Dear design office,

We supply grippers and change parts to builders of rotary rinsers for PET bottles. We need a bottle neck gripper that takes an empty bottle upright, turns it upside down over the rinsing jet, turns it back and lets it go upright. We expect to buy about 300 a year and aim to pay no more than 450 euros each.

The neck finish is PCO 1881: 26 mm under a 33 mm support ring. Bottles are light, but we prove every gripper with 0.5 kg, both ways up. More than 40 N on either side of the neck marks it. The bottle must stay held if the machine stops.

The stations have no air or electricity. All motion comes from the carousel passing a fixed cam, 12 mm thick and true within 0.5 mm either way, and a fixed 6 mm round rail. The cam may push with 150 N at most, and the rail may put 0.7 N m on the turning axis. Tell us where to set both.

The gripper hangs under a flat carousel plate on two M6 bolts 40 mm apart and two 5 mm dowels 65 mm apart, all on one radial line. The outer dowel is 12 mm outboard of the outer bolt, and the neck's centre runs 61 mm outboard of that dowel. Stations are 115 mm apart. Nothing of the gripper may reach more than 120 mm from the plate at any point of the turn. Please stay under 700 g.

It works wet, in hot water and disinfectant, from 5 to 85 °C, without grease. We want five million openings between overhauls. Operators pull bottles out by hand, so it must survive snapping shut empty.

We understand that you cut, bend, weld, mill, turn and grind in house, and buy in sand castings, mouldings, rubber, springs and surface treatment.

Kind regards

---

**What the neck, cam and rail demand**

The proof load is 0.5 × 9.81 = 4.9 N, upright and inverted. The opening must pass a 33 mm ring. Grip may not exceed 40 N a side, cam force 150 N, or turning torque 0.7 N m. Heights below count from the carousel plate towards the bottle.

**Decisions**

1. **Two pivoting arms, closed by a spring and opened by the cam.** A stopped machine then still holds its bottle. Parallel slides would carry the grip on a long overhang and bind when dry. The pivots stand 48 mm apart, 55 mm behind the neck, and the mechanism sits between and behind the arms' tails because stations are only 115 mm apart.

2. **One slider and two links move both arms.** A spring straight between the tails would press as hard (38 × 39/55 = 27 N), but each arm could wander and the neck would leave its centre. The slider ties them together. Each link is 19 mm long and stands 26.5° from straight on a gripped neck. The spring, 2.47 N/mm and 47.5 mm free, is then 32 mm long and gives 38 N. Each pad gets 38 × 39/(2 × 55 × tan 26.5°) = 27 N before friction. Closed empty, the links still stand 15° from straight, so they cannot lock.

3. **The cam pushes a roller on a lever, not on the slider.** On a 30° ramp, 57 N of push brings 57 × tan 30° = 33 N sideways. On the slider that would load its guides; here the lever takes it to a post. The roller's axle also carries a drive block that slides in a cross groove, so the slider feels only the push. At the full 150 N the 3.9 mm axle end sees 150 × 4.9/5.8 = 127 MPa, and even annealed 316 yields only at about 205 MPa. Each opening brings up to 61 × 4.9/5.8 = 52 MPa; fatigue at the sharp shoulder there belongs in the life test.

4. **The cam opens each arm 9°.** The pad tips then stand 37.5 mm apart. The opening stop lies 1.1 mm of slider travel further on, against 0.5 mm of cam error, so the cam does not drive the slider into it.

5. **Long arm bearings.** The lips grip 43 mm from the middle of the pivot bearing. In the arm's 6 mm plate alone, 40 N would give about 25 MPa at the bore's edges. A sleeve makes the bore 17.5 mm long, with a bush at each end. The worse bush carries about 265 N, or 265/(10 × 8) = 3.3 MPa.

6. **Lips under the support ring.** The pads have a 13 mm radius lip and a 2.5 mm groove for the ring. The bottle hangs on the ring either way up, so the proof load doesn't rely on friction. At mid-turn it bears on the lips' flanks, which hold 2 × 27 × tan 28° = 29 N before friction.

7. **A fork on the left pad follows the rail.** A toothed wheel outside the hub would eat into the 11 mm left between stations. With the rail 45 mm from the swivel axis, the fork takes 0.7/0.045 = 16 N. At 60 mm it would take 12 N, but its tip would use up the whole 120 mm of height. The fork twists 45° each way to follow a sloping rail. A ball in a vee keeps it square while it is off the rail, and the slot's mouths are flared.

8. **The left jaw turns the right one.** No shaft can cross the neck, and a second fork would need a second rail. A tongue on the left holder runs between two cheeks of the right. A button with 0.25 mm of play a side, 27.5 mm behind the axis, keeps the pads within 0.25/27.5 rad, half a degree. A pin in a track ends the half turn.

9. **Materials for hot water without grease.** Apart from the 304 spring, the steel pieces made to drawing are 316, passivated. Pads and fork are PPSU. Bushes, roller, drive block, button and front guide are PPS-GF40. All bearings are plain and open, so the spray washes through.

10. **A tough closing stop.** When the jaws snap shut empty, the slider hits the rear guide. A glass-filled grade would be brittle there, so this piece is unfilled PEEK, with fillets of 4 and 2 mm at its tower's root. The spring alone bends the tower with 60 × 11.5/75 = 9 MPa. I estimate 520 N and 80 MPa in the blow, still to be tested. At 85 °C PEEK yields at about 75 MPa, so the tower must first be made thicker.

**Making 300 a year**

- Arms: sand cast in 316, then milled and reamed. Milling one from solid needs a block of 22 × 54 × 112 mm, about 1 kg, for an arm of roughly 70 g. The lobe stays as cast, with 2° of draft.
- Base and link plates: laser cut, then drilled or reamed.
- Lever and jaw holders: milled, because their walls are thin. The holders' journals are turned.
- Slider: milled, with a turned stem.
- Post, pins, pivot screws, axle, collar, fork stem, caps and spring washer: turned.
- Plastic pieces: turned or milled from stock, since these numbers don't repay a set of moulds.
- Spring: coiled from 304 wire, ends ground, shot-peened.
- Bought: the other screws, nuts, dowels, split pins, wave washers and the ball plunger.
- There are no cables or hoses.

**Order of assembly**

1. Press dowels and pivot pins into the base; screw down the front guide.
2. Press the link bushes into the slider, slide the rear guide onto its stem, and fit both to the base.
3. Press the stem into the fork, square to the slot. Fit it to the left pad with its cross pin and plunger.
4. Press the button into the tongue and screw the pads to their holders. Press the bushes and the track pin into the arms, pass the journals through, and fit wave washers and caps.
5. Put the tongue between the cheeks, lower both arms onto their pins, and fit the pivot screws.
6. Push each lower link plate with its two pins up through the bushes. Add the upper plate and split pin.
7. Press in the post. Fit the drive block, then the lever with its roller, the collar and the dome nut.
8. Fit spring, washer and nut, and set the grip on a gauge neck.

For service, the roller comes off with one split pin, and the fork, stem and plunger are changed together.

**Against the brief**

| Target | Verdict |
|---|---|
| PCO 1881 neck | Met with a true cam: 37.5 mm between tips for the 33 mm ring. Not yet shown with the cam 0.5 mm low, at about 35.6 mm. Play and bending may take 0.8 mm at each pad, which leaves 35.6 − 2 × 0.8 = 34 mm, but that 0.8 mm is an estimate: fits, tolerances and wear must be added up before release. Tips 1.3 mm longer would leave 31.4 mm, and a ring that comes in off the groove's height could hit them |
| 0.5 kg both ways up | To be tested; the ring is held on both faces |
| 40 N a side at most | Met at rest: 27 N, or 30 N with the nut at its tightest. The peak as the pads close on the neck is still to be measured |
| Held when stopped | Met by the spring, except where the cam holds the jaws open |
| Cam force 150 N | Met: the spring needs 57 N of push, or 61 N with the nut at its tightest. Square to a 30° ramp that is 61/cos 30° = 70 N, before friction |
| Turning torque 0.7 N m | To be tested, dry and with a bottle clamped |
| Carousel holes and neck position | Met: bolts 40 mm and dowels 65 mm apart on one line, the outer dowel 12 mm outboard of the outer bolt and 61 mm from the neck's centre |
| 115 mm between stations | Met: 104 mm at the opening stop |
| 120 mm from the plate | Met: 105 mm, with the fork pointing straight away from it |
| 700 g | Met by sum, to be weighed: I specify 635 g, which is what the pieces add up to. That leaves 65 g for a longer tongue and cheeks |
| Wet, 5 to 85 °C, no grease | To be tested with your disinfectants |
| Five million openings | To be tested |
| Snapping shut empty | Not met hot by my estimate; to be tested with a thicker tower |
| Bottles pulled out by hand | Missed while inverted: the tongue leaves the cheeks, as the weak spots tell |
| 450 euros | Not costed; cast arms, laser-cut plates and mould-free plastics serve it |

**Settings for the host**

- The cam's middle lies 44 mm from the carousel plate. It pushes the roller outboard, 7.6 mm from the gripping place. Its face then stands 7 mm outboard of the inner dowel's centre. Its ramps must catch an empty gripper, whose roller stands 3.6 mm further back.
- Set the rail 45 ±1.5 mm from the swivel axis, which crosses the neck's centre 49.5 mm from the plate. The fork sits 4 mm off that axis, so the rail's centre lies 53.5 mm from the plate where it runs inboard, with the bottle upright, and 45.5 mm where it runs outboard, with the bottle inverted.

**Weak spots**

- Open the jaws only with the bottle upright. Inverted, the tongue leaves the cheeks, and only a wave washer's friction keeps the right jaw in place. Operators will pull bottles out there too, so tongue and cheeks must be lengthened until the button stays between them during such a pull, and the slot widened so that they don't bind when the jaws open at mid-turn. Both sizes have to be worked out, and add some weight.
- A fork twisted by hand beyond its vee stays there. It must be clicked square before a run, or it can miss the rail. This stays open: a detent or return spring that squares it from the full 45° has to be worked out.
- The link pins have a short seat in their 1.5 mm plates. The split pin keeps them from dropping out, but if the seats work loose in the life test, the plates must be thicker.
- The rear guide's screws stand close to its tower, so they need a hand key.

**Tongue too short**

The model that follows still has the short tongue and cheeks and the narrow slot. They hold up its release, as do the rear guide's tower, the fork's detent and the sum of play and bending at the pads.

design.py (build123d, millimetres) builds the pieces and their assembly, and ends with product, the parts list, where each made piece names the folder of its shop programs. Its other words: bodies: what moves as one, the first standing still; joins: how the copies of a body hold; joints: a tree, each at 0 in the pose drawn; after: joints that move first; holds_by: the pair that keeps a setting, or hand, or load; stops: copies that meet at the end of a range; loops: pins that close a linkage; followers: pushed along until they touch; springs: their two ends; order: each copy with the way it comes from, and how far; show: about six seconds of the product at work; stands: false if it is held, hung or bolted down; mounted: what a wall, door or bench holds; pushed: stays until it is moved on; part_of: the larger machine; carries: the load of its use; yearly: how many are made in a year; spec: the ratings, loads, sizes and flows of such a product; tools: tool points with their payload; tolerances: datums, sizes and fits that matter, by piece. Part 1 of 2:

FILE: design.py
"""Cam-operated bottle neck gripper with swivelling pads, for the carousel of a rinser."""
import math

from build123d import *


STEEL = "stainless steel 316"  # pins, post and axle from cold-drawn bar
SPRING_STEEL = "stainless steel 304"
STOP_PLASTIC = "PEEK"  # unfilled and tough: the rear guide takes the slider's blow when the jaws snap shut empty
PAD_PLASTIC = "PPSU"
BEARING_PLASTIC = "PPS-GF40"
PLASTICS = (STOP_PLASTIC, PAD_PLASTIC, BEARING_PLASTIC)

# The carousel drives the gripper past a fixed cam and a fixed rail: it has no motor, cable or board.
# It lies on its base here. In the rinser it hangs from that base, and the bottle's body hangs on the side of the pads' lips
CAM_FORCE, GRIP_FORCE, PAYLOAD_KG = 150, 40, 0.5  # newtons at most on the roller and on each pad; the proof load
TURN_TORQUE = 0.7  # N m at most that the rail puts on the swivel, with a bottle clamped and the bearings dry

# Fits
RUN = 0.1  # play of steel in a free plastic bearing
GUIDE_PLAY = 0.15  # of the slider in its guides and round the drive block's key
BUSH_RUN = 0.11  # in a pressed bush, whose bore closes by 0.045 as it goes in and by up to 0.03 more at 85 C
AXLE_RUN = 0.06  # of the axle in the roller and in the lever
SLIP = 0.04  # play of steel in a reamed steel hole
PRESS = 0.04  # interference of bushes, pivot pins, post and link pins; each stops on a flange or a head, or is shut in
END_PLAY, LEVER_PLAY = 0.25, 0.4
LEAD_IN = 0.4
PITCH = {3: 0.5, 4: 0.7, 5: 0.8, 6: 1.0}
CLEAR_M3, CLEAR_M4, CLEAR_M5 = 3.4, 4.5, 5.3

# Axes. The arm pivots stand on y = 0, and the neck toward -y.
PIVOT_X = 24
REACH = 55  # pivots to the neck's centre
RISE = 30  # underside of the arms to the swivel axis
TAIL = 39  # pivot to the tail pin
LINK = 19
CROSS_X = 7  # crosshead pins, each side of the centre line
POST_X, POST_Y = 24, 50
LEVER = 23.5
SPLAY = 8  # each arm, from gripping to open
SPLAY_FEED = 9  # on the cam, which holds the roller within 0.5 each way: the support ring passes between the pads' tips
SPLAY_MOST = 11  # at the opening stop, 1.1 of roller travel further on, which the cam never reaches
SPLAY_LEAST = -2  # closed on nothing: each pad goes 1.9 past the neck, of which play and bending take 0.8
SWIVEL = 26  # pads tipped up from level
HALF_TURN = 180
TWIST, TWIST_MOST = 40, 45  # fork, from square

# Base
BASE_Z, BASE_T = 3, 6
BASE_EAR, BASE_FRONT, BASE_HOLLOW_R = 7.5, 0.5, 30
BASE_NECK, BASE_WAIST, BASE_BLEND = 6.5, 12, 4  # half the spine's width, where it begins, and its inside corners
BASE_HALF, BASE_SHOULDER, BASE_BACK, BASE_CORNER = 12, 68, 76.5, 3  # the plate under the rear guide
BASE_LUG = 18  # where the post's lug runs into that plate's back
FOOT_D = 10  # pivot pins and post are pressed through the whole base
MOUNT_M, MOUNT_Y = 6, (18, 58)  # two M6 bolts of the carousel
DOWEL_D, DOWEL_L, DOWEL_Y = 5, 12, (6, 71)  # they locate the guides above and the carousel below
BASE_TOP = BASE_Z + BASE_T

ARM_T = 6
ARM_LIFT = 13.5  # room for the long pivot sleeves, and for the links to go in under the tails
ARM_Z = BASE_TOP + ARM_LIFT
ARM_BOSS_R, TAIL_R = 9, 5
ARM_SHOULDER, ARM_BLEND = (-10, 7, 20), (-13.3, 12.5, 8)  # centres and radii of its outer and inner edge
ARM_THROAT = (-7.2, -18.5, 10)
ARM_BORE, ARM_SLEEVE_D = 12, 15  # the sleeve under the arm takes the tipping moment of the grip
LOBE_IN, LOBE_OUT, LOBE_FLARE = 4.3, 10, 3  # faces of the lobe, from the pivot; it thickens toward the hub
LOBE_BACK, LOBE_DEPTH, LOBE_R, LOBE_EDGE = -16, 12, 12, 1
LOBE_FOOT, LOBE_KNEE, LOBE_KNEE_R = -25, -27, 5
HEEL_Y, HEEL_T, HEEL_R, HEEL_OUT, HEEL_DRAFT = -10, 8, 2, 11, 1.5
REBATE_Y, REBATE_DEPTH = (8.5, 33), 3  # under the tail, open at both sides
DRAFT = 2
PARTING = 7
HUB_D, HUB_L, HUB_BORE, HUB_EDGE = 24.5, 7.5, 18, 0.6
HUB_BLEND, HUB_BLEND_END = 3, (8, 9.2)  # the lobe flares into the hub; where that flare ends inside it, from its axis
RELIEF_R = 25  # room for the holder's corners
PIVOT_HEAD_D, PIVOT_HEAD_T, PIVOT_KEY, PIVOT_KEY_DEPTH = 16, 1.5, 4, 3
PIVOT_D, PIVOT_FLANGE_D, PIVOT_FLANGE_T = 10, 14, 1
PIVOT_M, PIVOT_SCREW_L, PIVOT_NECK_D, PIVOT_NECK_L = 6, 11.5, 7, 3.8  # the screw only keeps the arm on: 3 N m
PIVOT_RECESS, PIVOT_THREAD, PIVOT_DRILL = 5.5, 13.5, 16.5  # from the pin's top
ARM_BUSH_L, ARM_FLANGE_D, ARM_FLANGE_T = 8, 15, 1
ARM_SLEEVE_L = ARM_LIFT - PIVOT_FLANGE_T - ARM_FLANGE_T

# Jaws, from the neck's centre on the swivel axis
NECK_D, RING_D, BEAD_D, FINISH_H = 26, 33, 28, 17  # PCO 1881 finish: neck, support ring, the bead under its thread, and from the ring's underside to the rim
HEADROOM = 3.5  # from the rim to the tongue, whose edge stays outside the mouth
FINISH_ROOM = BEAD_D + 0.4  # only the lips grip: bead and thread stand free in the pads and the holders
HOLD_IN, HOLD_STEP, HOLD_OUT = 13.2, 19.5, 28
JAW_HALF, JAW_TOP, JAW_SEAT, JAW_BOTTOM = 16.5, 11, -3.5, -17.5
HOLD_EDGE, HOLD_CORNER, HOLD_FILLET = 0.4, 1.5, 3
# The holder's lower outer corner is cut away, open below, outward and to the rear, so that it drains in every position
CUT_IN, CUT_WALL, CUT_FLOOR, CUT_HALF, CUT_STEP, CUT_R = 15.7, 2, -6.5, 8.3, 19.8, 2.7
PAD_SCREW = (16.4, 11.5)
PAD_THREAD, PAD_DRILL = 7, 8.5
PAD_TIP, PAD_TIP_R = (8, 12.6), 0.4  # short enough to pass the support ring with the cam 0.5 low, and with play and bending at their most
RING_Z, RING_T, RING_PLAY = 6, 2.5, 0.4
RING_LEAD = 1  # both edges of the groove are chamfered out to the tips, and lead the ring in
LIP_Z = (RING_Z + RING_T + RING_LEAD + JAW_TOP) / 2
TONGUE_T, TONGUE_ROOM, CHEEK_T = 2.5, 1.25, 1.75  # the room lets tongue and slot stand askew while the jaws are not parallel
TONGUE_TOP = RING_Z + RING_T - FINISH_H - HEADROOM
TONGUE_Z = TONGUE_TOP - TONGUE_T
SLOT_Z, SLOT_W = TONGUE_Z - TONGUE_ROOM, TONGUE_T + 2 * TONGUE_ROOM
CHEEK_TOP = SLOT_Z + SLOT_W + CHEEK_T
TONGUE = [(-HOLD_IN, 5.3, 2.6), (-10, 5.3, 1), (5.5, 23.5, HOLD_FILLET), (9, 23.5, 2), (9, 31.5, 2), (-15.5, 31.5, 2), (-15.5, JAW_HALF, HOLD_FILLET)]
CHEEKS = [(HOLD_IN, 9, 6), (6, 19.5, HOLD_FILLET), (-6.7, 19.5, 1.5), (-5.7, 32, 1.5), (11, 32, 3), (19.5, JAW_HALF, HOLD_FILLET)]
SLOT_ROOT = [(12.3, 7), (17, 30)]
# A button in the tongue's tip runs between the cheeks, and keeps the idle pad within half a degree of the driven one
BUTTON_AT, BUTTON_D, BUTTON_HEAD_D, BUTTON_FACE_D, TONGUE_PLAY = (5, 27.5), 4, 5, 2.8, 0.25
JOURNAL_D, HUB_FLANGE_D, HUB_FLANGE_T, HUB_BUSH_L = 12, 22.5, 0.8, 3.5
WAVE_BORE, WAVE_D, WAVE_FITTED = 12.2, 17, 0.6  # a wave washer under each cap takes up the end play, and keeps an open jaw where it stands
JOURNAL_L = HUB_L + 2 * HUB_FLANGE_T + WAVE_FITTED
HUB_IN = HOLD_OUT + HUB_FLANGE_T - PIVOT_X
TRACK_R, TRACK_W, TRACK_DEPTH = 14, 3.4, 2.3  # the half-turn stop: a pin of the left arm in a track of its holder
TRACK_PIN_D, TRACK_PIN_L, TRACK_PIN_IN = 3, 8, 2
CAP_D, CAP_T = 23, 1.8
CAP_PILOT_D, CAP_PILOT_L, CAP_RECESS, CAP_SINK_D = 8, 1.5, 1.8, 9.2
CAP_THREAD, CAP_DRILL = 10, 11.5  # from the journal's end

# Finger and fork
FINGER_X, FINGER_Z, FINGER_D, FINGER_END = -14.7, 4, 13.5, 32.5
FINGER_SHOULDER, FINGER_FLAT, FINGER_RUNOUT = -7.5, 24, 5
WINDOW_Y, WINDOW_W = 25.5, 3
PUNCH_D = 2  # the fork's pin is driven out through this hole, which also drains the window
STEM_D, STEM_IN, STEM_HEAD_D, STEM_HEAD_T, STEM_GRIP = 5, 13.5, 6, 1.2, 5
STEM_BORE, STEM_KNURL, STEM_PRESS = STEM_IN + 1, (0.5, 4.5), 0.06  # the stem is knurled, and pressed into the fork with its vee keyed square to the slot
STOP_PIN_D, STOP_PIN_L, STOP_PIN_OUT = 2.5, 8, 6  # across the stem
FORK_GAP, FORK_D, FORK_L, FORK_TIP_D, FORK_TAPER = 0.3, 14, 22, 10.5, 5
RAIL_D, RAIL_PLAY, RAIL_Z = 6, 0.4, 10  # the host's round rail
RAIL_LAND, RAIL_FLARE = 6, 10  # the slot is straight over this length, and flares by this angle to both mouths, which lead the rail in
# A spring plunger under the finger presses its ball into a vee along the stem, and keeps the fork square while it is off the rail
DETENT_Y, VEE_ANGLE, VEE_DEPTH, VEE_L = 21, 120, 0.65, 2.8
PLUNGER_M, PLUNGER_L, PLUNGER_BALL, PLUNGER_STROKE = 4, 9, 2.5, 0.8
PLUNGER_GAP = 0.15  # from its nose to the stem: screwed home on the stem's round, then a quarter turn back
KEEL_W, KEEL_Y, KEEL_BLEND = 8, (17, 28), 4.2  # a keel under the finger holds the plunger's whole length

# Links
LINK_R, LINK_T, LINK_PLAY = 5, 1.5, 0.1
PIN_D, PIN_L, PIN_HEAD_D, PIN_HEAD_T = 5, 12.5, 7, 0.7
LINK_HOLE = PIN_D - 0.02  # the pins are pressed into the lower plate, and the upper one slips over them
LINK_BUSH_BORE, LINK_SEAT, LINK_BUSH_L, LINK_BUSH_EDGE = PIN_D + 0.03, 7, ARM_T - 0.2, 0.3  # plain bushes in the crosshead and the tails, shut in by the plates
PIN_HOLE_Z = 2 * LINK_T + 2 * LINK_PLAY + ARM_T + 0.9
SPLIT_D, SPLIT_WIRE, SPLIT_L, SPLIT_SPREAD = 1.6, 1.4, 28, 40  # ISO 1234; each leg is bent out so far

# Slider, from its crosshead pins
CROSS_R, SLIDER_HALF, NOSE_HALF, SLIDER_FILLET = 5.5, 6.5, 4.25, 3.2
NOSE_L, NOSE_R = 28, 2.8
GROOVE_Y, GROOVE_W, GROOVE_DEPTH = 27, 7, 3.2
HOLLOW_Y, HOLLOW_DEPTH = (8, 21), 3  # under the bar, open at both sides
SLIDER_BACK, ROD_D, ROD_END, ROD_M, ROD_THREAD = 33.5, 6, 84.5, 5, 11

# Guides; heights count from the base's top
GUIDE_H, GUIDE_WALL, GUIDE_END, GUIDE_LEAD = ARM_LIFT + 3.5, 1.8, 4, 0.5
APRON_R, APRON_HALF, APRON_Z, APRON_T = 41.5, 22.5, ARM_LIFT - 3.5, 3
APRON_WAIST, APRON_BACK = 8.5, 16  # it passes between the arms' sleeves, and ends before the links as they stand at the opening stop
WING_ROOT, WING_HALF, WING_BACK = 10.5, 19, 29  # its wings run on beside the links
FRONT_HALF, FRONT_BACK, FRONT_SEAT, FRONT_SCREW = 13, 13, 14.5, (9.3, 4)
REAR_BACK, REAR_SCREW, FOOT_H, DOWEL_HOLE = BASE_BACK - DOWEL_Y[1], (8.5, 1.5), 5, 3.8  # from the rear dowel
TOWER_HALF, TOWER_BACK, TOWER_H = 5.5, 3, ARM_LIFT + 9  # the slider's shoulder meets its front, and the spring bears on its back
TOWER_FRONT_R, TOWER_BACK_R = 4, 2  # fillets at its root
SPRING_D, SPRING_WIRE, SPRING_COILS, SPRING_FITTED, SPRING_FREE = 10.5, 1.3, 13, 25, 47.5  # shot-peened, with ground ends: 38 N on a gripped neck, 60 N at the opening stop
WASHER_T, WASHER_PILOT_D, WASHER_PILOT_L = 1, 7.5, 1.5  # the pilot centres the spring, and meets the stem's shoulder before the nut can set it solid

POST_FOOT_D, POST_FOOT_H, POST_FLARE, POST_FLARE_Z, POST_D = 11, ARM_LIFT + 10.5, 0.75, ARM_LIFT - 3.5, 7
POST_M, POST_STUD = 5, 8.5
COLLAR_D, COLLAR_T, COLLAR_EDGE = 12, 3, 0.3
SLEEVE_D, SLEEVE_L, SLEEVE_BORE, SLEEVE_BUSH_L = 12, 32, 9, 8
SLEEVE_FLANGE_D, LOW_FLANGE_T, TOP_FLANGE_T = 11.8, 1, 2
LUG_W, LUG_T, LUG_TOP, LUG_BLEND, LUG_COVE, LUG_FILLET = 10.5, 3, 28, 6.5, 2.5, 1
BOSS_D, BOSS_LOW, BOSS_UNDER, BOSS_TOP, BOSS_EDGE = 12, -2, 23, 29, 0.5
AXLE_D, AXLE_END_D, AXLE_HOLE_Z = 6, 4, 26
ROLLER_D, ROLLER_T, ROLLER_HUB_D, ROLLER_EDGE, ROLLER_FILLET = 28, 12, 11, 0.8, 0.8
ROLLER_L = BOSS_UNDER - LUG_T - LEVER_PLAY
DRIVE_D, DRIVE_T, DRIVE_GAP = 11, 3, 0.25
DRIVE_KEY = 3  # it slides in the slider's groove
LEVER_Z = BASE_TOP + POST_FOOT_H + LOW_FLANGE_T
POST_SHOULDER = POST_FOOT_H + LOW_FLANGE_T + SLEEVE_L + TOP_FLANGE_T + LEVER_PLAY


def sin(degrees):
    return math.sin(math.radians(degrees))


def cos(degrees):
    return math.cos(math.radians(degrees))


def link_angle(splay):
    """How far each link stands from the straight line across the tails."""
    return math.degrees(math.acos((PIVOT_X - TAIL * sin(splay) - CROSS_X) / LINK))


def slider_y(splay):
    return TAIL * cos(splay) - LINK * sin(link_angle(splay))


def lever_angle(splay):
    return math.degrees(math.asin((slider_y(splay) + GROOVE_Y - POST_Y) / LEVER))


CHANNEL_END = slider_y(SPLAY_MOST) - NOSE_L
TOWER_FACE = slider_y(SPLAY_LEAST) + SLIDER_BACK - DOWEL_Y[1]


def rounded(corners):
    """A polygon of corners (x, y, radius)."""
    with BuildSketch() as sketch:
        Polygon(*[c[:2] for c in corners], align=None)
        for x, y, radius in corners:
            if radius:
                fillet(sketch.vertices().sort_by_distance((x, y, 0))[0], radius)
    face = sketch.face()
    return face if face.normal_at().Z > 0 else -face


def symmetric(half):
    """A polygon from the corners of its right half."""
    return rounded(half + [(-x, y, radius) for x, y, radius in half[::-1]])


def belt(circles):
    """The outline that runs anticlockwise round circles (x, y, radius); a negative radius is a hollow."""
    pairs = list(zip(circles, circles[1:] + circles[:1]))
    ways = [math.degrees(math.atan2(b[1] - a[1], b[0] - a[0]) + math.asin((a[2] - b[2]) / math.dist(a[:2], b[:2]))) for a, b in pairs]

    def on(circle, way):
        return circle[0] + circle[2] * sin(way), circle[1] - circle[2] * cos(way)

    with BuildSketch() as sketch:
        with BuildLine():
            for (a, b), way, onward in zip(pairs, ways, ways[1:] + ways[:1]):
                turn = (onward - way) % 360 if b[2] > 0 else -((way - onward) % 360)
                Line(on(a, way), on(b, way))
                ThreePointArc(on(b, way), on(b, way + turn / 2), on(b, onward))
        make_face()
    return sketch.face()


def section(profile):
    """Half the section of a turned piece, from corners (diameter, z) or (diameter, z, radius)."""
    return Plane.XZ * rounded([(d / 2, z, r[0] if r else 0) for d, z, *r in profile])


FOOT_L = BASE_T - 0.2
FOOT_PROFILE = [(0, -FOOT_L), (FOOT_D - LEAD_IN, -FOOT_L), (FOOT_D + PRESS, 0.6 - FOOT_L), (FOOT_D + PRESS, 0)]


def pair(x, y):
    return [(-x, y), (x, y)]


UP = (Align.CENTER, Align.CENTER, Align.MIN)
DOWN = (Align.CENTER, Align.CENTER, Align.MAX)

# Frame

BASE_FEET = [*pair(PIVOT_X, 0), (POST_X, POST_Y)]
BASE_MOUNTS = [(0, y) for y in MOUNT_Y]
BASE_DOWELS = [(0, y) for y in DOWEL_Y]
FRONT_SCREWS, REAR_SCREWS = pair(*FRONT_SCREW), pair(REAR_SCREW[0], DOWEL_Y[1] + REAR_SCREW[1])
BASE_THREADS = [(MOUNT_M, BASE_MOUNTS), (3, FRONT_SCREWS + REAR_SCREWS)]


def base_outline():
    blend, corner = BASE_NECK + BASE_BLEND, BASE_HALF - BASE_CORNER
    return belt([(0, BASE_FRONT - BASE_HOLLOW_R, -BASE_HOLLOW_R), (PIVOT_X, 0, BASE_EAR), (blend, BASE_WAIST + BASE_BLEND, -BASE_BLEND), (blend, POST_Y - BASE_BLEND, -BASE_BLEND),
                 (POST_X, POST_Y, BASE_EAR), *[(x, BASE_BACK - BASE_CORNER, BASE_CORNER) for x in (BASE_LUG, -corner)],
                 (-corner, BASE_SHOULDER, BASE_CORNER), (-blend, POST_Y, -BASE_BLEND), (-blend, BASE_WAIST + BASE_BLEND, -BASE_BLEND), (-PIVOT_X, 0, BASE_EAR)])


def make_base():
    with BuildPart() as base:
        extrude(base_outline(), BASE_T, dir=(0, 0, 1))
        for size, places in (*BASE_THREADS, (DOWEL_D - 0.02, BASE_DOWELS)):
            with Locations(*places):
                Hole(size / 2)
        with Locations(*[(x, y, BASE_T) for x, y in BASE_FEET]):
            CounterSinkHole(FOOT_D / 2, FOOT_D / 2 + LEAD_IN, counter_sink_angle=90)
    return base.part


def apron_outline():
    """The front guide's plate; its hollow edge is concentric with the bottle."""
    with BuildSketch() as sketch:
        add(symmetric([(APRON_HALF, -REACH / 2, 0), (APRON_HALF, -APRON_WAIST, 2), (FRONT_HALF, -APRON_WAIST, 3.2), (FRONT_HALF, APRON_WAIST, 3.2),
                       (WING_HALF, APRON_WAIST, 2), (WING_HALF, WING_BACK, 1), (WING_ROOT, APRON_BACK, 3.2)]))
        with Locations((0, -REACH)):
            Circle(APRON_R, mode=Mode.SUBTRACT)
        fillet(sketch.vertices().sort_by(Axis.Y)[:2], 1)
    return sketch.face()


def block_outline(half, front, back, corner):
    return symmetric([(half, front, corner), (half, back, corner)])


CHANNEL_HALF = NOSE_HALF + GUIDE_PLAY
WALL_HALF, WALL_FRONT = CHANNEL_HALF + GUIDE_WALL, CHANNEL_END - GUIDE_END
# The front guide's levels under and over the apron, as (half width, front, back, corner)
PEDESTAL = (FRONT_HALF, BASE_FRONT, FRONT_BACK, 2)
WALLS = (WALL_HALF, WALL_FRONT, FRONT_BACK, 0.5)


def seats_outline():
    """The foot of the walls, with a seat for a screw on each side."""
    return symmetric([(WALL_HALF, WALL_FRONT, 0.5), (WALL_HALF, BASE_FRONT, 3.2), (FRONT_HALF, BASE_FRONT, 2), (FRONT_HALF, FRONT_BACK, 2)])


def channel_outline(grow=0):
    half, end, corner = CHANNEL_HALF + grow, CHANNEL_END - grow, NOSE_R - 0.1 + grow
    return symmetric([(half, end, corner), (half, FRONT_BACK + 8, 0)])


def make_front_guide():
    with BuildPart() as guide:
        extrude(block_outline(*PEDESTAL), APRON_Z)
        extrude(Pos(Z=APRON_Z) * apron_outline(), APRON_T, dir=(0, 0, 1))
        extrude(Pos(Z=APRON_Z) * seats_outline(), FRONT_SEAT - APRON_Z)
        extrude(Pos(Z=FRONT_SEAT) * block_outline(*WALLS), GUIDE_H - FRONT_SEAT)
        extrude(Pos(Z=ARM_LIFT - GUIDE_PLAY) * channel_outline(), GUIDE_H, mode=Mode.SUBTRACT)
        extrude(Pos(Z=GUIDE_H) * channel_outline(GUIDE_LEAD), -2 * GUIDE_LEAD, taper=45, mode=Mode.SUBTRACT)  # leads the slider's nose in
        with Locations(*FRONT_SCREWS):
            Hole(CLEAR_M3 / 2)
        with Locations(BASE_DOWELS[0]):
            Hole(DOWEL_D / 2)
    return guide.part


REAR_FOOT = (BASE_HALF, -REAR_BACK, REAR_BACK, BASE_CORNER)
TOWER = (TOWER_HALF, TOWER_FACE, TOWER_BACK, 0)


def tower_outline():
    """Seen along x, as (y, z); both faces sweep out into the foot, and the front fillet runs out over its edge."""
    toe = -REAR_BACK - TOWER_FRONT_R
    return rounded([(toe, 0, 0), (REAR_BACK, 0, 0), (REAR_BACK, FOOT_H, 0), (TOWER_BACK, FOOT_H, TOWER_BACK_R), (TOWER_BACK, TOWER_H, 0),
                    (TOWER_FACE, TOWER_H, 0), (TOWER_FACE, FOOT_H, TOWER_FRONT_R), (toe, FOOT_H, 0)])


def make_rear_guide():
    with BuildPart() as guide:
        extrude(block_outline(*REAR_FOOT), FOOT_H)
        extrude(Plane.YZ * tower_outline(), TOWER_HALF, both=True)
        split(bisect_by=Plane.XZ.offset(REAR_BACK), keep=Keep.BOTTOM)
        with Locations(*pair(*REAR_SCREW)):
            Hole(CLEAR_M3 / 2)
        Cylinder(DOWEL_D / 2, DOWEL_HOLE, align=UP, mode=Mode.SUBTRACT)
        with Locations(Location((0, TOWER_BACK, ARM_LIFT + ARM_T / 2), (-90, 0, 0))):  # for the slider's stem
            Hole(ROD_D / 2)
    return guide.part


POST_FLANGE_D = POST_FOOT_D + 2 * POST_FLARE
POST_PROFILE = [*FOOT_PROFILE, (POST_FLANGE_D, 0), (POST_FLANGE_D, POST_FLARE_Z), (POST_FOOT_D, POST_FLARE_Z + POST_FLARE, 1.5), (POST_FOOT_D, POST_FOOT_H),
                (POST_D - BUSH_RUN, POST_FOOT_H), (POST_D - BUSH_RUN, POST_SHOULDER - 0.3), (POST_D - BUSH_RUN - 0.3, POST_SHOULDER), (POST_M, POST_SHOULDER),
                (POST_M, POST_SHOULDER + POST_STUD - 0.6), (POST_M - 1.2, POST_SHOULDER + POST_STUD), (0, POST_SHOULDER + POST_STUD)]


def make_post():
    with BuildPart() as post:
        revolve(section(POST_PROFILE), Axis.Z)
    return post.part


def make_collar():
    with BuildPart() as collar:
        Cylinder(COLLAR_D / 2, COLLAR_T, align=UP)
        chamfer(collar.edges().filter_by(GeomType.CIRCLE), COLLAR_EDGE)
        Hole(CLEAR_M5 / 2)
    return collar.part


def flanged_bush(bore, seat, length, flange_d, flange_t):
    """Its flange lies under z = 0, and its body is pressed into a hole of the size seat."""
    with BuildPart() as bush:
        Cylinder((seat + PRESS) / 2, length, align=UP)
        chamfer(bush.edges().sort_by(Axis.Z)[-1], 0.3)
        Cylinder(flange_d / 2, flange_t, align=DOWN)
        Hole(bore / 2)
    return bush.part


ARM_BUSH = (PIVOT_D, ARM_BORE, ARM_BUSH_L, ARM_FLANGE_D, ARM_FLANGE_T)
HUB_BUSH = (JOURNAL_D, HUB_BORE, HUB_BUSH_L, HUB_FLANGE_D, HUB_FLANGE_T)
LOW_BUSH = (POST_D, SLEEVE_BORE, SLEEVE_BUSH_L, SLEEVE_FLANGE_D, LOW_FLANGE_T)
TOP_BUSH = (POST_D, SLEEVE_BORE, SLEEVE_BUSH_L, SLEEVE_FLANGE_D, TOP_FLANGE_T)


def make_arm_bush():
    return flanged_bush(*ARM_BUSH)


def make_hub_bush():
    return flanged_bush(*HUB_BUSH)


def make_lower_lever_bush():
    return flanged_bush(*LOW_BUSH)


def make_upper_lever_bush():
    return flanged_bush(*TOP_BUSH)


def make_link_bush():
    with BuildPart() as bush:
        Cylinder((LINK_SEAT + PRESS) / 2, LINK_BUSH_L, align=UP)
        chamfer(bush.edges().filter_by(GeomType.CIRCLE), LINK_BUSH_EDGE)
        Hole(LINK_BUSH_BORE / 2)
    return bush.part


PIVOT_L = ARM_LIFT + ARM_T + ARM_FLANGE_T + END_PLAY
PIVOT_PROFILE = [*FOOT_PROFILE, (PIVOT_FLANGE_D, 0), (PIVOT_FLANGE_D, PIVOT_FLANGE_T), (PIVOT_D - BUSH_RUN, PIVOT_FLANGE_T, 0.25), (PIVOT_D - BUSH_RUN, PIVOT_L - 0.6),
                 (PIVOT_D - BUSH_RUN - 0.6, PIVOT_L), (0, PIVOT_L)]
PIVOT_RECESS_D = PIVOT_NECK_D + 0.2


def make_pivot_pin():
    with BuildPart() as pin:
        revolve(section(PIVOT_PROFILE), Axis.Z)
        with Locations((0, 0, PIVOT_L)):
            Hole(PIVOT_RECESS_D / 2, PIVOT_RECESS)
            Hole(PIVOT_M / 2, PIVOT_THREAD)
            Hole((PIVOT_M - PITCH[PIVOT_M]) / 2, PIVOT_DRILL)
    return pin.part


PIVOT_KEY_HOLE = PIVOT_KEY_DEPTH + 0.8
PIVOT_SCREW_PROFILE = [(0, -PIVOT_SCREW_L), (PIVOT_M - 1.4, -PIVOT_SCREW_L), (PIVOT_M, 0.7 - PIVOT_SCREW_L), (PIVOT_M, -PIVOT_NECK_L - 0.5), (PIVOT_NECK_D, -PIVOT_NECK_L), (PIVOT_NECK_D, 0),
                       (PIVOT_HEAD_D, 0), (PIVOT_HEAD_D, PIVOT_HEAD_T, 0.8), (0, PIVOT_HEAD_T)]


def make_pivot_screw():
    with BuildPart() as screw:
        revolve(section(PIVOT_SCREW_PROFILE), Axis.Z)
        with Locations((0, 0, PIVOT_HEAD_T)):
            Hole(PIVOT_KEY / 2, PIVOT_KEY_HOLE)
        with BuildSketch(Plane.XY.offset(PIVOT_HEAD_T)):
            RegularPolygon((PIVOT_KEY + 0.05) / 2, 6, major_radius=False)
        extrude(amount=-PIVOT_KEY_DEPTH, mode=Mode.SUBTRACT)
    return screw.part


# Lever and roller


def lever_outline():
    with BuildSketch() as sketch:
        Circle(SLEEVE_D / 2)
        Rectangle(LEVER, LUG_W, align=(Align.MAX, Align.CENTER))
        with Locations((-LEVER, 0)):
            Circle(BOSS_D / 2)
        fillet([v for v in sketch.vertices() if abs(abs(v.Y) - LUG_W / 2) < 1e-6], LUG_BLEND)
    return sketch.face()


def gap_outline():
    """The gap between the lugs, seen along y; the step under the upper boss is coved."""
    under, step, tip = LUG_TOP - LUG_T, BOSS_D / 2 - LEVER, -LEVER - BOSS_D
    drop = math.sqrt(LUG_COVE**2 - (LUG_COVE - under + BOSS_UNDER) ** 2)
    root = -SLEEVE_D / 2 - LUG_COVE
    with BuildSketch() as sketch:
        with BuildLine():
            Polyline((step - drop, BOSS_UNDER), (tip, BOSS_UNDER), (tip, LUG_T), (root, LUG_T), (root, under), (step, under))
            RadiusArc((step, under), (step - drop, BOSS_UNDER), -LUG_COVE)
        make_face()
    return sketch.face()


def make_lever():
    under = LUG_TOP - LUG_T
    with BuildPart() as lever:
        extrude(lever_outline(), SLEEVE_L, dir=(0, 0, 1))
        revolve(section([(SLEEVE_D, LUG_TOP, LUG_FILLET), (4 * LEVER, LUG_TOP), (4 * LEVER, SLEEVE_L), (SLEEVE_D, SLEEVE_L)]), Axis.Z, mode=Mode.SUBTRACT)
        revolve(section([(SLEEVE_D, LUG_T, LUG_COVE), (2 * SLEEVE_D, LUG_T), (2 * SLEEVE_D, under), (SLEEVE_D, under, LUG_COVE)]), Axis.Z, mode=Mode.SUBTRACT)
        extrude(Plane.XZ * gap_outline(), BOSS_D, both=True, mode=Mode.SUBTRACT)
        with Locations((-LEVER, 0, LUG_TOP)):
            Cylinder(BOSS_D / 2, BOSS_TOP - LUG_TOP, align=UP)
        chamfer(lever.edges().filter_by(GeomType.CIRCLE).filter_by(lambda e: e.is_closed and abs(e.center().Z - BOSS_TOP) < 1e-6 and e.center().X < -LEVER / 2), BOSS_EDGE)
        with Locations((-LEVER, 0, 0)):
            Cylinder(BOSS_D / 2, -BOSS_LOW, align=DOWN)
            Hole(AXLE_D / 2)
        Hole(SLEEVE_BORE / 2)
        with Locations(Location((-LEVER, 0, AXLE_HOLE_Z), (90, 0, 0))):
            Hole(SPLIT_D / 2)
    return lever.part


ROLLER_HUB = (ROLLER_L - ROLLER_T) / 2
ROLLER_PROFILE = [(AXLE_D, 0), (ROLLER_HUB_D, 0), (ROLLER_HUB_D, ROLLER_HUB, ROLLER_FILLET), (ROLLER_D, ROLLER_HUB, ROLLER_EDGE), (ROLLER_D, ROLLER_HUB + ROLLER_T, ROLLER_EDGE),
                  (ROLLER_HUB_D, ROLLER_HUB + ROLLER_T, ROLLER_FILLET), (ROLLER_HUB_D, ROLLER_L), (AXLE_D, ROLLER_L)]


def make_roller():
    with BuildPart() as roller:
        revolve(section(ROLLER_PROFILE), Axis.Z)
    return roller.part


AXLE_STEP = BOSS_LOW
AXLE_END = AXLE_STEP - DRIVE_T - DRIVE_KEY
AXLE_PROFILE = [(0, AXLE_END), (AXLE_END_D - RUN - 2 * LEAD_IN, AXLE_END), (AXLE_END_D - RUN, AXLE_END + LEAD_IN), (AXLE_END_D - RUN, AXLE_STEP), (AXLE_D - AXLE_RUN - 0.6, AXLE_STEP),
                (AXLE_D - AXLE_RUN, AXLE_STEP + 0.3), (AXLE_D - AXLE_RUN, BOSS_TOP - 0.2), (AXLE_D - AXLE_RUN - 0.4, BOSS_TOP), (0, BOSS_TOP)]


def make_roller_axle():
    with BuildPart() as axle:
        revolve(section(AXLE_PROFILE), Axis.Z)
        with Locations(Location((0, 0, AXLE_HOLE_Z), (90, 0, 0))):
            Hole(SPLIT_D / 2)
    return axle.part


KEY_W = GROOVE_W - GUIDE_PLAY


def make_drive_block():
    with BuildPart() as block:
        with BuildSketch():
            Circle(DRIVE_D / 2)
            Rectangle(2 * DRIVE_D, KEY_W, mode=Mode.INTERSECT)
        extrude(amount=-DRIVE_KEY)
        Cylinder(DRIVE_D / 2, DRIVE_T, align=UP)
        Hole(AXLE_END_D / 2)
    return block.part


# Slider and links


def slider_outline():
    reach = CROSS_R + SLIDER_FILLET

    def blend(half):
        """Where the fillet between a bar of this half width and the crosshead's ear has its centre."""
        x = half + SLIDER_FILLET
        return x, math.sqrt(reach**2 - (x - CROSS_X) ** 2)

    (fx, fy), (rx, ry) = blend(NOSE_HALF), blend(SLIDER_HALF)

    def on_ear(x, y):
        return CROSS_X + (x - CROSS_X) * CROSS_R / reach, y * CROSS_R / reach

    with BuildSketch() as sketch:
        with BuildLine():
            FilletPolyline((0, -NOSE_L), (NOSE_HALF, -NOSE_L), (NOSE_HALF, -fy), radius=NOSE_R)
            RadiusArc((NOSE_HALF, -fy), on_ear(fx, -fy), SLIDER_FILLET)
            ThreePointArc(on_ear(fx, -fy), (CROSS_X + CROSS_R, 0), on_ear(rx, ry))
            RadiusArc(on_ear(rx, ry), (SLIDER_HALF, ry), SLIDER_FILLET)
            Polyline((SLIDER_HALF, ry), (SLIDER_HALF, SLIDER_BACK), (0, SLIDER_BACK))
            mirror(about=Plane.YZ)
        make_face()
    return sketch.face()


ROD_PROFILE = [(0, SLIDER_BACK), (ROD_D - GUIDE_PLAY, SLIDER_BACK), (ROD_D - GUIDE_PLAY, ROD_END - ROD_THREAD - 1.5), (ROD_M, ROD_END - ROD_THREAD - 1), (ROD_M, ROD_END - 0.6), (ROD_M - 1.2, ROD_END), (0, ROD_END)]
ROD_AXIS = Location((0, 0, ARM_T / 2), (-90, 0, 0))


def make_slider():
    with BuildPart() as slider:
        extrude(slider_outline(), ARM_T, dir=(0, 0, 1))
        revolve(ROD_AXIS * section(ROD_PROFILE), Axis(ROD_AXIS))  # carries the spring
        with Locations((0, GROOVE_Y, ARM_T)):  # for the drive block
            Box(3 * SLIDER_HALF, GROOVE_W, GROOVE_DEPTH, align=DOWN, mode=Mode.SUBTRACT)
        with Locations((0, HOLLOW_Y[0], 0)):
            Box(3 * SLIDER_HALF, HOLLOW_Y[1] - HOLLOW_Y[0], HOLLOW_DEPTH, align=(Align.CENTER, Align.MIN, Align.MIN), mode=Mode.SUBTRACT)
        with Locations(*pair(CROSS_X, 0)):
            Hole(LINK_SEAT / 2)
    return slider.part


def link_outline():
    return belt([(0, 0, LINK_R), (LINK, 0, LINK_R)])


def make_link_plate():
    with BuildPart() as plate:
        extrude(link_outline(), LINK_T, dir=(0, 0, 1))
        with Locations((0, 0), (LINK, 0)):
            Hole(LINK_HOLE / 2)
    return plate.part


PIN_RUN_D = LINK_HOLE - SLIP
PIN_PROFILE = [(0, -PIN_HEAD_T), (PIN_HEAD_D, -PIN_HEAD_T), (PIN_HEAD_D, 0), (LINK_HOLE + PRESS, 0), (LINK_HOLE + PRESS, LINK_T - 0.15), (PIN_RUN_D, LINK_T), (PIN_RUN_D, PIN_L, 0.6), (0, PIN_L)]


def make_link_pin():
    with BuildPart() as pin:
        revolve(section(PIN_PROFILE), Axis.Z)
        with Locations(Location((0, 0, PIN_HOLE_Z), (0, 90, 0))):
            Hole(SPLIT_D / 2)
    return pin.part


def make_closing_spring():
    with BuildPart() as spring:
        Cylinder(SPRING_D / 2, SPRING_FITTED, align=UP)
        Hole(SPRING_D / 2 - SPRING_WIRE)
    return spring.part


WASHER_PROFILE = [(CLEAR_M5, -WASHER_PILOT_L), (WASHER_PILOT_D - 0.6, -WASHER_PILOT_L), (WASHER_PILOT_D, 0.3 - WASHER_PILOT_L), (WASHER_PILOT_D, 0), (SPRING_D, 0), (SPRING_D, WASHER_T), (CLEAR_M5, WASHER_T)]


def make_spring_washer():
    with BuildPart() as washer:
        revolve(section(WASHER_PROFILE), Axis.Z)
    return washer.part


# Arms


def arm_outline():
    foot = LOBE_FOOT - 1 + HEEL_R
    return belt([(HEEL_OUT - HEEL_R, foot, HEEL_R), ARM_SHOULDER, (0, TAIL, TAIL_R), (*ARM_BLEND[:2], -ARM_BLEND[2]), (0, 0, ARM_BOSS_R), (*ARM_THROAT[:2], -ARM_THROAT[2]), (LOBE_IN + 1, foot, HEEL_R)])


def lobe_outline():
    """Seen along x, as (y, z); its ends lie within the hub and the heel."""
    top, under = RISE + LOBE_DEPTH / 2, RISE - LOBE_DEPTH / 2
    flare = [(math.sqrt(HUB_D**2 - LOBE_DEPTH**2) / 2 + 0.1, LOBE_DEPTH / 2, HUB_BLEND), (*HUB_BLEND_END, 2), (0, HUB_BLEND_END[1], 2)]
    head = [(y - REACH, RISE + side * z, radius) for side in (1, -1) for y, z, radius in flare[::side]]
    return rounded([*head, (LOBE_KNEE, under, LOBE_KNEE_R), (LOBE_FOOT, 1, 2), (LOBE_BACK, 1, 2), (LOBE_BACK, top, LOBE_R)])


def lobe_and_hub(hub_in, hub_out):
    """The part of the right arm that stays as cast, drafted both ways from the parting."""
    slope = math.tan(math.radians(DRAFT))
    axis = Location((0, -REACH, RISE), (0, 90, 0))
    with BuildPart() as cast:
        extrude(Plane.YZ.offset(PARTING) * lobe_outline(), HUB_L, both=True, taper=DRAFT)
        split(bisect_by=Plane.YZ.offset(LOBE_IN))
        split(bisect_by=Plane((LOBE_OUT, LOBE_BACK, 0), z_dir=(-cos(LOBE_FLARE), -sin(LOBE_FLARE), 0)))
        sides = cast.faces().sort_by(Axis.X)
        fillet(sides[0].edges() + sides[-1].edges(), LOBE_EDGE)
        revolve(axis * section([(0, hub_in), (HUB_D - 2 * slope * (PARTING - hub_in), hub_in), (HUB_D, PARTING), (HUB_D - 2 * slope * (hub_out - PARTING), hub_out), (0, hub_out)]), Axis(axis))
    return cast.part


def make_right_arm():
    axis = Location((HUB_IN, -REACH, RISE), (0, 90, 0))
    with BuildPart() as arm:
        extrude(arm_outline(), HEEL_T, dir=(0, 0, 1))
        for side in (-1, 1):  # the heel's top stays as cast
            split(bisect_by=Plane((PARTING, 0, HEEL_T), z_dir=(-side * sin(HEEL_DRAFT), 0, -cos(HEEL_DRAFT))))
        with Locations((0, HEEL_Y, ARM_T)):
            Box(4 * ARM_BOSS_R, 2 * TAIL, ARM_T, align=(Align.CENTER, Align.MIN, Align.MIN), mode=Mode.SUBTRACT)
        with Locations((0, REBATE_Y[0], 0)):
            Box(4 * ARM_BOSS_R, REBATE_Y[1] - REBATE_Y[0], REBATE_DEPTH, align=(Align.CENTER, Align.MIN, Align.MIN), mode=Mode.SUBTRACT)
        add(lobe_and_hub(HUB_IN - 0.5, HUB_IN + HUB_L))
        with Locations(axis):
            Cylinder(RELIEF_R, HUB_L, align=DOWN, mode=Mode.SUBTRACT)
        chamfer(arm.faces().sort_by(Axis.X)[-1].edges(), HUB_EDGE)
        with Locations(axis):
            Hole(HUB_BORE / 2)
        Cylinder(ARM_SLEEVE_D / 2, ARM_SLEEVE_L, align=DOWN)
        Hole(ARM_BORE / 2)
        with Locations((0, TAIL)):
            Hole(LINK_SEAT / 2)
    return arm.part


def make_left_arm():
    with BuildPart() as arm:
        add(mirror(make_right_arm(), Plane.YZ, mode=Mode.PRIVATE))
        with Locations(Location((0, TRACK_R - REACH, RISE), (0, 90, 0))):  # for the track pin
            Hole((TRACK_PIN_D - 0.02) / 2)
    return arm.part


# Jaws; side is -1 on the left and 1 on the right


def holder_outline(side, plate=(), outer=HOLD_OUT):
    """The holder's block, with the corners of the plate that grows from it."""
    inner = plate or [(side * HOLD_IN, JAW_HALF, 0)]
    return rounded([(side * outer, JAW_HALF, 0), (side * outer, -JAW_HALF, 0), (side * HOLD_IN, -JAW_HALF, HOLD_CORNER), *inner])


def pad_screws(side):
    return [(side * PAD_SCREW[0], y) for y in (-PAD_SCREW[1], PAD_SCREW[1])]


def cutaway_outline(side):
    """It runs out through the holder's outer and rear faces."""
    a, b, c, front, rear = side * CUT_IN, side * CUT_STEP, side * (HOLD_OUT + CUT_R), CUT_WALL - JAW_HALF, JAW_HALF + 2 * CUT_R
    return rounded([(a, CUT_HALF, CUT_R), (b, CUT_HALF, 1.2), (b, rear, CUT_R), (c, rear, CUT_R), (c, front, CUT_R), (b, front, CUT_R), (b, -CUT_HALF, 1.2), (a, -CUT_HALF, CUT_R)])


JOURNAL_END = HOLD_OUT + JOURNAL_L
JOURNAL_PROFILE = [(0, HOLD_OUT), (JOURNAL_D - BUSH_RUN, HOLD_OUT), (JOURNAL_D - BUSH_RUN, JOURNAL_END - LEAD_IN), (JOURNAL_D - BUSH_RUN - 2 * LEAD_IN, JOURNAL_END), (0, JOURNAL_END)]


def holder_block(side):
    axis = Rot(0, side * 90, 0)
    with BuildPart() as block:
        extrude(Pos(Z=JAW_BOTTOM) * holder_outline(side), JAW_SEAT - JAW_BOTTOM)
        with Locations((side * (HOLD_STEP + HOLD_OUT) / 2, 0, JAW_SEAT)):
            Box(HOLD_OUT - HOLD_STEP, 2 * JAW_HALF, JAW_TOP - JAW_SEAT, align=UP)
        chamfer(block.faces().sort_by(Axis.Z)[-1].edges(), HOLD_EDGE)
        revolve(axis * section(JOURNAL_PROFILE), Axis(axis))
    return block.part


def holder_hollows(side):
    """What is cut from either holder"""
    with BuildPart() as hollows:
        extrude(Pos(Z=JAW_BOTTOM) * cutaway_outline(side), CUT_FLOOR - JAW_BOTTOM)
        with Locations(*[(x, y, JAW_BOTTOM) for x, y in pad_screws(side)]):
            Cylinder(CLEAR_M3 / 2, JAW_SEAT - JAW_BOTTOM, align=UP)
        with Locations((0, 0, TONGUE_TOP)):
            Cylinder(FINISH_ROOM / 2, JAW_TOP, align=UP)
        with Locations(Location((side * JOURNAL_END, 0, 0), (0, side * 90, 0))):
            Cylinder(CAP_PILOT_D / 2, CAP_RECESS, align=DOWN)
            Cylinder(4 / 2, CAP_THREAD, align=DOWN)
            Cylinder((4 - PITCH[4]) / 2, CAP_DRILL, align=DOWN)
    return hollows.part


def track_outline():
    with BuildSketch(Plane.YZ.offset(-HOLD_OUT)) as sketch:
        SlotArc(Edge.make_three_point_arc((TRACK_R, 0), (0, -TRACK_R), (-TRACK_R, 0)), TRACK_W)
    return sketch.sketch.face()

def make_left_holder():
    with BuildPart() as holder:
        add(holder_block(-1))
        extrude(Pos(Z=TONGUE_Z) * holder_outline(-1, TONGUE), TONGUE_T)
        add(holder_hollows(-1), mode=Mode.SUBTRACT)
        extrude(track_outline(), TRACK_DEPTH, dir=(1, 0, 0), mode=Mode.SUBTRACT)
        with Locations(BUTTON_AT):
            Hole(BUTTON_D / 2)
    return holder.part


def make_right_holder():
    with BuildPart() as holder:
        add(holder_block(1))
        extrude(Pos(Z=JAW_BOTTOM) * holder_outline(1, CHEEKS), CHEEK_TOP - JAW_BOTTOM)
        with BuildSketch(Plane.XY.offset(SLOT_Z)):  # the slot that takes the left holder's tongue
            Polygon(*SLOT_ROOT, (0, 3 * JAW_HALF), (-JAW_HALF, 2 * JAW_HALF), (-JAW_HALF, 0), align=None)
        extrude(amount=SLOT_W, dir=(0, 0, 1), mode=Mode.SUBTRACT)
        add(holder_hollows(1), mode=Mode.SUBTRACT)
    return holder.part


BUTTON_PROUD = TONGUE_ROOM - TONGUE_PLAY
BUTTON_PROFILE = [(0, -TONGUE_T - BUTTON_PROUD), (BUTTON_FACE_D, -TONGUE_T - BUTTON_PROUD), (BUTTON_D + PRESS, -TONGUE_T - 0.3), (BUTTON_D + PRESS, 0), (BUTTON_HEAD_D, 0),
                  (BUTTON_HEAD_D, 0.3), (BUTTON_FACE_D, BUTTON_PROUD), (0, BUTTON_PROUD)]


def make_tongue_button():
    with BuildPart() as button:
        revolve(section(BUTTON_PROFILE), Axis.Z)
    return button.part


CAP_PROFILE = [(CLEAR_M4, -CAP_PILOT_L), (CAP_PILOT_D - 0.1 - 0.6, -CAP_PILOT_L), (CAP_PILOT_D - 0.1, 0.3 - CAP_PILOT_L), (CAP_PILOT_D - 0.1, 0), (CAP_D, 0), (CAP_D, CAP_T - 0.3), (CAP_D - 0.6, CAP_T), (CLEAR_M4, CAP_T)]


def make_hub_cap():
    with BuildPart() as cap:
        revolve(section(CAP_PROFILE), Axis.Z)
        with Locations((0, 0, CAP_T)):
            CounterSinkHole(CLEAR_M4 / 2, CAP_SINK_D / 2, counter_sink_angle=90)
    return cap.part


FLANK = math.degrees(math.atan2(*PAD_TIP[::-1]) - math.acos(NECK_D / 2 / math.hypot(*PAD_TIP)))  # where the neck's arc ends


def pad_outline(side, rear):
    """The neck's arc runs out in straight flanks to two tips; rear: the corners behind the rear tip."""
    x, y = PAD_TIP
    r = NECK_D / 2
    return rounded([(side * HOLD_STEP, -JAW_HALF, 0), (side * HOLD_IN, -JAW_HALF, 1), (side * x, -y, PAD_TIP_R), (side * r / cos(FLANK), 0, r), (side * x, y, PAD_TIP_R), *rear])


def lead_outline(side):
    """The foot of the lip's chamfer, along the arc and both flanks."""
    r = NECK_D / 2 + RING_LEAD
    return rounded([(0, -side * r / sin(FLANK), 0), (side * r / cos(FLANK), 0, r), (0, side * r / sin(FLANK), 0)])


RIGHT_PAD_REAR = [(HOLD_IN, JAW_HALF, 1), (HOLD_STEP, JAW_HALF, 0)]
LEFT_PAD_REAR = [(FINGER_SHOULDER, JAW_HALF, 0), (-HOLD_STEP, JAW_HALF, 0)]


def pad_block(side, rear):
    with BuildPart() as pad:
        extrude(Pos(Z=JAW_SEAT) * pad_outline(side, rear), JAW_TOP - JAW_SEAT)
        with Locations((0, 0, RING_Z)):  # groove for the support ring
            Cylinder((RING_D + RING_PLAY) / 2, RING_T, align=UP, mode=Mode.SUBTRACT)
            Cylinder(FINISH_ROOM / 2, RING_Z - JAW_SEAT, align=DOWN, mode=Mode.SUBTRACT)
            Cone(FINISH_ROOM / 2, FINISH_ROOM / 2 + RING_LEAD, RING_LEAD, align=DOWN, mode=Mode.SUBTRACT)
        extrude(Pos(Z=RING_Z + RING_T) * lead_outline(side), 2 * RING_LEAD, taper=45, mode=Mode.SUBTRACT)
        with Locations(*[(x, y, JAW_SEAT) for x, y in pad_screws(side)]):
            Cylinder(3 / 2, PAD_THREAD, align=UP, mode=Mode.SUBTRACT)
            Cylinder((3 - PITCH[3]) / 2, PAD_DRILL, align=UP, mode=Mode.SUBTRACT)
    return pad.part


def make_right_pad():
    return pad_block(1, RIGHT_PAD_REAR)


def finger_flat():
    """The pad's back runs on along the finger and sweeps out of it."""
    return rounded([(-HOLD_STEP, 0, 0), (-HOLD_STEP, FINGER_FLAT + FINGER_RUNOUT, FINGER_RUNOUT), (-HOLD_STEP - 2 * FINGER_RUNOUT, FINGER_FLAT + FINGER_RUNOUT, 0), (-HOLD_STEP - 2 * FINGER_RUNOUT, 0, 0)])


WINDOW_END, WINDOW_FLOOR = FINGER_X - STOP_PIN_D / 2, FINGER_Z - STOP_PIN_D / 2
STEM_R = (STEM_D - RUN) / 2
PLUNGER_Z = FINGER_Z - STEM_R - PLUNGER_GAP
KEEL_Z = PLUNGER_Z - PLUNGER_L


def keel_outline():
    """The finger with its keel, seen along y, as (x, z)."""
    with BuildSketch() as sketch:
        with Locations((FINGER_X, FINGER_Z)):
            Circle(FINGER_D / 2)
            Rectangle(KEEL_W, FINGER_Z - KEEL_Z, align=(Align.CENTER, Align.MAX))
        fillet([v for v in sketch.vertices() if JAW_SEAT < v.Y < PLUNGER_Z], KEEL_BLEND)
    return sketch.face()


def make_left_pad():
    with BuildPart() as pad:
        add(pad_block(-1, LEFT_PAD_REAR))
        extrude(Plane.XZ.offset(-JAW_HALF) * keel_outline(), KEEL_Y[1] - JAW_HALF, dir=(0, 1, 0))
        with Locations((FINGER_X, KEEL_Y[0], JAW_SEAT)):  # under the seat, the keel stands clear of the holder
            Box(FINGER_D, FINGER_D, FINGER_D, align=(Align.CENTER, Align.MAX, Align.MAX), mode=Mode.SUBTRACT)
        with Locations(Location((FINGER_X, FINGER_END, FINGER_Z), (-90, 0, 0))):
            Cylinder(FINGER_D / 2, FINGER_END - JAW_HALF, align=DOWN)
            Hole(STEM_D / 2, STEM_BORE)
        extrude(Pos(Z=JAW_SEAT) * finger_flat(), JAW_TOP - JAW_SEAT, mode=Mode.SUBTRACT)
        with BuildSketch(Plane.XY.offset(WINDOW_FLOOR)):  # the stop pin swings a quarter turn in this window
            with Locations((WINDOW_END + FINGER_D / 2, WINDOW_Y)):
                SlotOverall(FINGER_D, WINDOW_W)
        extrude(amount=FINGER_D, mode=Mode.SUBTRACT)
        with Locations((FINGER_X, WINDOW_Y, FINGER_Z)):
            Cylinder(PUNCH_D / 2, FINGER_D, align=DOWN, mode=Mode.SUBTRACT)
        with Locations((FINGER_X, DETENT_Y, FINGER_Z)):  # tapped for the plunger
            Cylinder(PLUNGER_M / 2, FINGER_D, align=DOWN, mode=Mode.SUBTRACT)
    return pad.part


FORK_PROFILE = [(STEM_D, 0), (FORK_D - 0.6, 0), (FORK_D, 0.3), (FORK_D, FORK_L - FORK_TAPER), (FORK_TIP_D, FORK_L), (STEM_HEAD_D + 0.2, FORK_L), (STEM_HEAD_D + 0.2, STEM_GRIP), (STEM_D, STEM_GRIP)]


def rail_room(x):
    """Half the slot's width at x from the fork's axis; the rail passes along x."""
    return (RAIL_D + RAIL_PLAY) / 2 + max(abs(x) - RAIL_LAND / 2, 0) * math.tan(math.radians(RAIL_FLARE))


def make_fork():
    cheek = [(x, rail_room(x), 0) for x in (-FORK_D, -RAIL_LAND / 2, RAIL_LAND / 2, FORK_D)]
    with BuildPart() as fork:
        revolve(section(FORK_PROFILE), Axis.Z)
        extrude(Pos(Z=RAIL_Z) * rounded(cheek + [(x, -y, 0) for x, y, _ in cheek[::-1]]), FORK_L, mode=Mode.SUBTRACT)
        revolve(Pos(Z=RAIL_Z) * rounded([*cheek, (FORK_D, 0, 0), (-FORK_D, 0, 0)]), Axis((0, 0, RAIL_Z), (-1, 0, 0)), 180, mode=Mode.SUBTRACT)
    return fork.part


STEM_HOLE_Z = WINDOW_Y - FINGER_END - FORK_GAP
STEM_PROFILE = [(0, -STEM_IN), (STEM_D - RUN - 2 * LEAD_IN, -STEM_IN), (STEM_D - RUN, LEAD_IN - STEM_IN), (STEM_D - RUN, 0), (STEM_D + STEM_PRESS, 0.3), (STEM_D + STEM_PRESS, STEM_GRIP),
                (STEM_HEAD_D, STEM_GRIP), (STEM_HEAD_D, STEM_GRIP + STEM_HEAD_T), (0, STEM_GRIP + STEM_HEAD_T)]
VEE_ROOT, VEE_END = STEM_R - VEE_DEPTH, VEE_L - STEM_IN
STOP_PIN_AXIS = Rot(Z=-TWIST_MOST) * Pos(Z=STEM_HOLE_Z) * Rot(Y=90)


def make_fork_stem():
    root, rim = (0, VEE_ROOT, 0), VEE_ROOT + 2 * VEE_DEPTH
    half = 2 * VEE_DEPTH * math.tan(math.radians(VEE_ANGLE / 2))
    with BuildPart() as stem:
        revolve(section(STEM_PROFILE), Axis.Z)
        with Locations(STOP_PIN_AXIS):
            Hole((STOP_PIN_D - 0.02) / 2)
        # The vee is open at the stem's tip, and ends in the cutter's cone
        extrude(Pos(Z=VEE_END) * rounded([root, (half, rim, 0), (-half, rim, 0)]), -VEE_L, mode=Mode.SUBTRACT)
        revolve(Pos(Z=VEE_END) * rounded([root, (0, rim, 0), (-half, rim, 0)]), Axis((0, 0, VEE_END), (0, 1, 0)), 180, mode=Mode.SUBTRACT)
    return stem.part


# Standard parts, A4 stainless


def socket_screw(profile, top, key, depth):
    with BuildPart() as screw:
        revolve(section(profile), Axis.Z)
        with BuildSketch(Plane.XY.offset(top)):
            RegularPolygon(key / 2, 6, major_radius=False)
        extrude(amount=-depth, mode=Mode.SUBTRACT)
    return screw.part


def shank(size, length):
    return [(0, -length), (0.77 * size, -length), (size, 0.12 * size - length)]


def guide_screw(length):
    return socket_screw([*shank(3, length), (3, 0), (5.5, 0), (5.5, 2.7), (5, 3), (0, 3)], 3, 2.5, 1.65)


def make_front_guide_screw():
    return guide_screw(20)


def make_rear_guide_screw():
    return guide_screw(10)


def make_pad_screw():
    return socket_screw([*shank(3, 20), (3, 0), (5.7, 0), (5.7, 0.25), (4.8, 1.1, 2), (2.5, 1.65), (0, 1.65)], 1.65, 2, 1)


def make_cap_screw():
    return socket_screw([*shank(4, 10), (4, -2.48), (8.96, 0), (0, 0)], 0, 2.5, 1.76)


def hexagon(flats, height, size, crown=(), depth=None):
    """A chamfered nut; crown: the corners of what stands on it."""
    over = flats / cos(30) + 0.01
    edge = (over - flats) / 2 * 0.8
    with BuildPart() as nut:
        with BuildSketch():
            RegularPolygon(flats / 2, 6, major_radius=False)
        extrude(amount=height)
        revolve(section([(0, 0), (flats - 0.01, 0), (over, edge), (over, height - edge), (flats - 0.01, height), (0, height)]), Axis.Z, mode=Mode.INTERSECT)
        if crown:
            revolve(section([(0, height), *crown]), Axis.Z)
        Hole(size / 2, depth)
    return nut.part


def make_dome_nut():
    return hexagon(8, 4, 5, [(7.6, 4), (7.6, 10, 3.7), (0, 10)], 6)


def make_spring_nut():
    return hexagon(8, 4.7, 5, [(7.5, 4.7), (7.5, 6.2, 0.8), (0, 6.2)])


def make_wave_washer():
    """Drawn as the ring that it fills when fitted."""
    with BuildPart() as washer:
        Cylinder(WAVE_D / 2, WAVE_FITTED, align=DOWN)
        Hole(WAVE_BORE / 2)
    return washer.part


def make_detent_plunger():
    """Its nose lies on z = 0; the spring behind its ball is not drawn."""
    with BuildPart() as body:
        Cylinder(PLUNGER_M / 2, PLUNGER_L, align=DOWN)
        chamfer(body.edges().filter_by(GeomType.CIRCLE), LEAD_IN)
        Hole((PLUNGER_BALL + SLIP) / 2, PLUNGER_BALL)
        with Locations((0, 0, -PLUNGER_L)):
            Box(PLUNGER_M, 0.6, 0.8, align=UP, mode=Mode.SUBTRACT)
    return body.part


def make_detent_ball():
    with BuildPart() as ball:
        Sphere(PLUNGER_BALL / 2)
    return ball.part


def dowel(d, length):
    with BuildPart() as pin:
        Cylinder(d / 2, length, align=UP)
        chamfer(pin.edges().filter_by(GeomType.CIRCLE), d / 10)
    return pin.part


def make_dowel():
    return dowel(DOWEL_D, DOWEL_L)


def make_stop_pin():
    return dowel(STOP_PIN_D, STOP_PIN_L)


def make_track_pin():
    return dowel(TRACK_PIN_D, TRACK_PIN_L)


def split_pin(grip, leg, other):
    """Its shank runs along x from 0 to grip, with the eye beyond; leg, other: the outlines of its opened legs."""
    with BuildPart() as pin:
        with Locations(Location((-0.5, 0, 0), (0, 90, 0))):
            Cylinder(SPLIT_WIRE / 2, grip + 1.3, align=UP)
        with Locations((grip + 1.6, 0, 0)):
            Torus(1.1, 0.4)
        extrude(leg, 0.6, both=True)
        extrude(other.mirror(Plane.XZ), 0.6, both=True)
    return pin.part
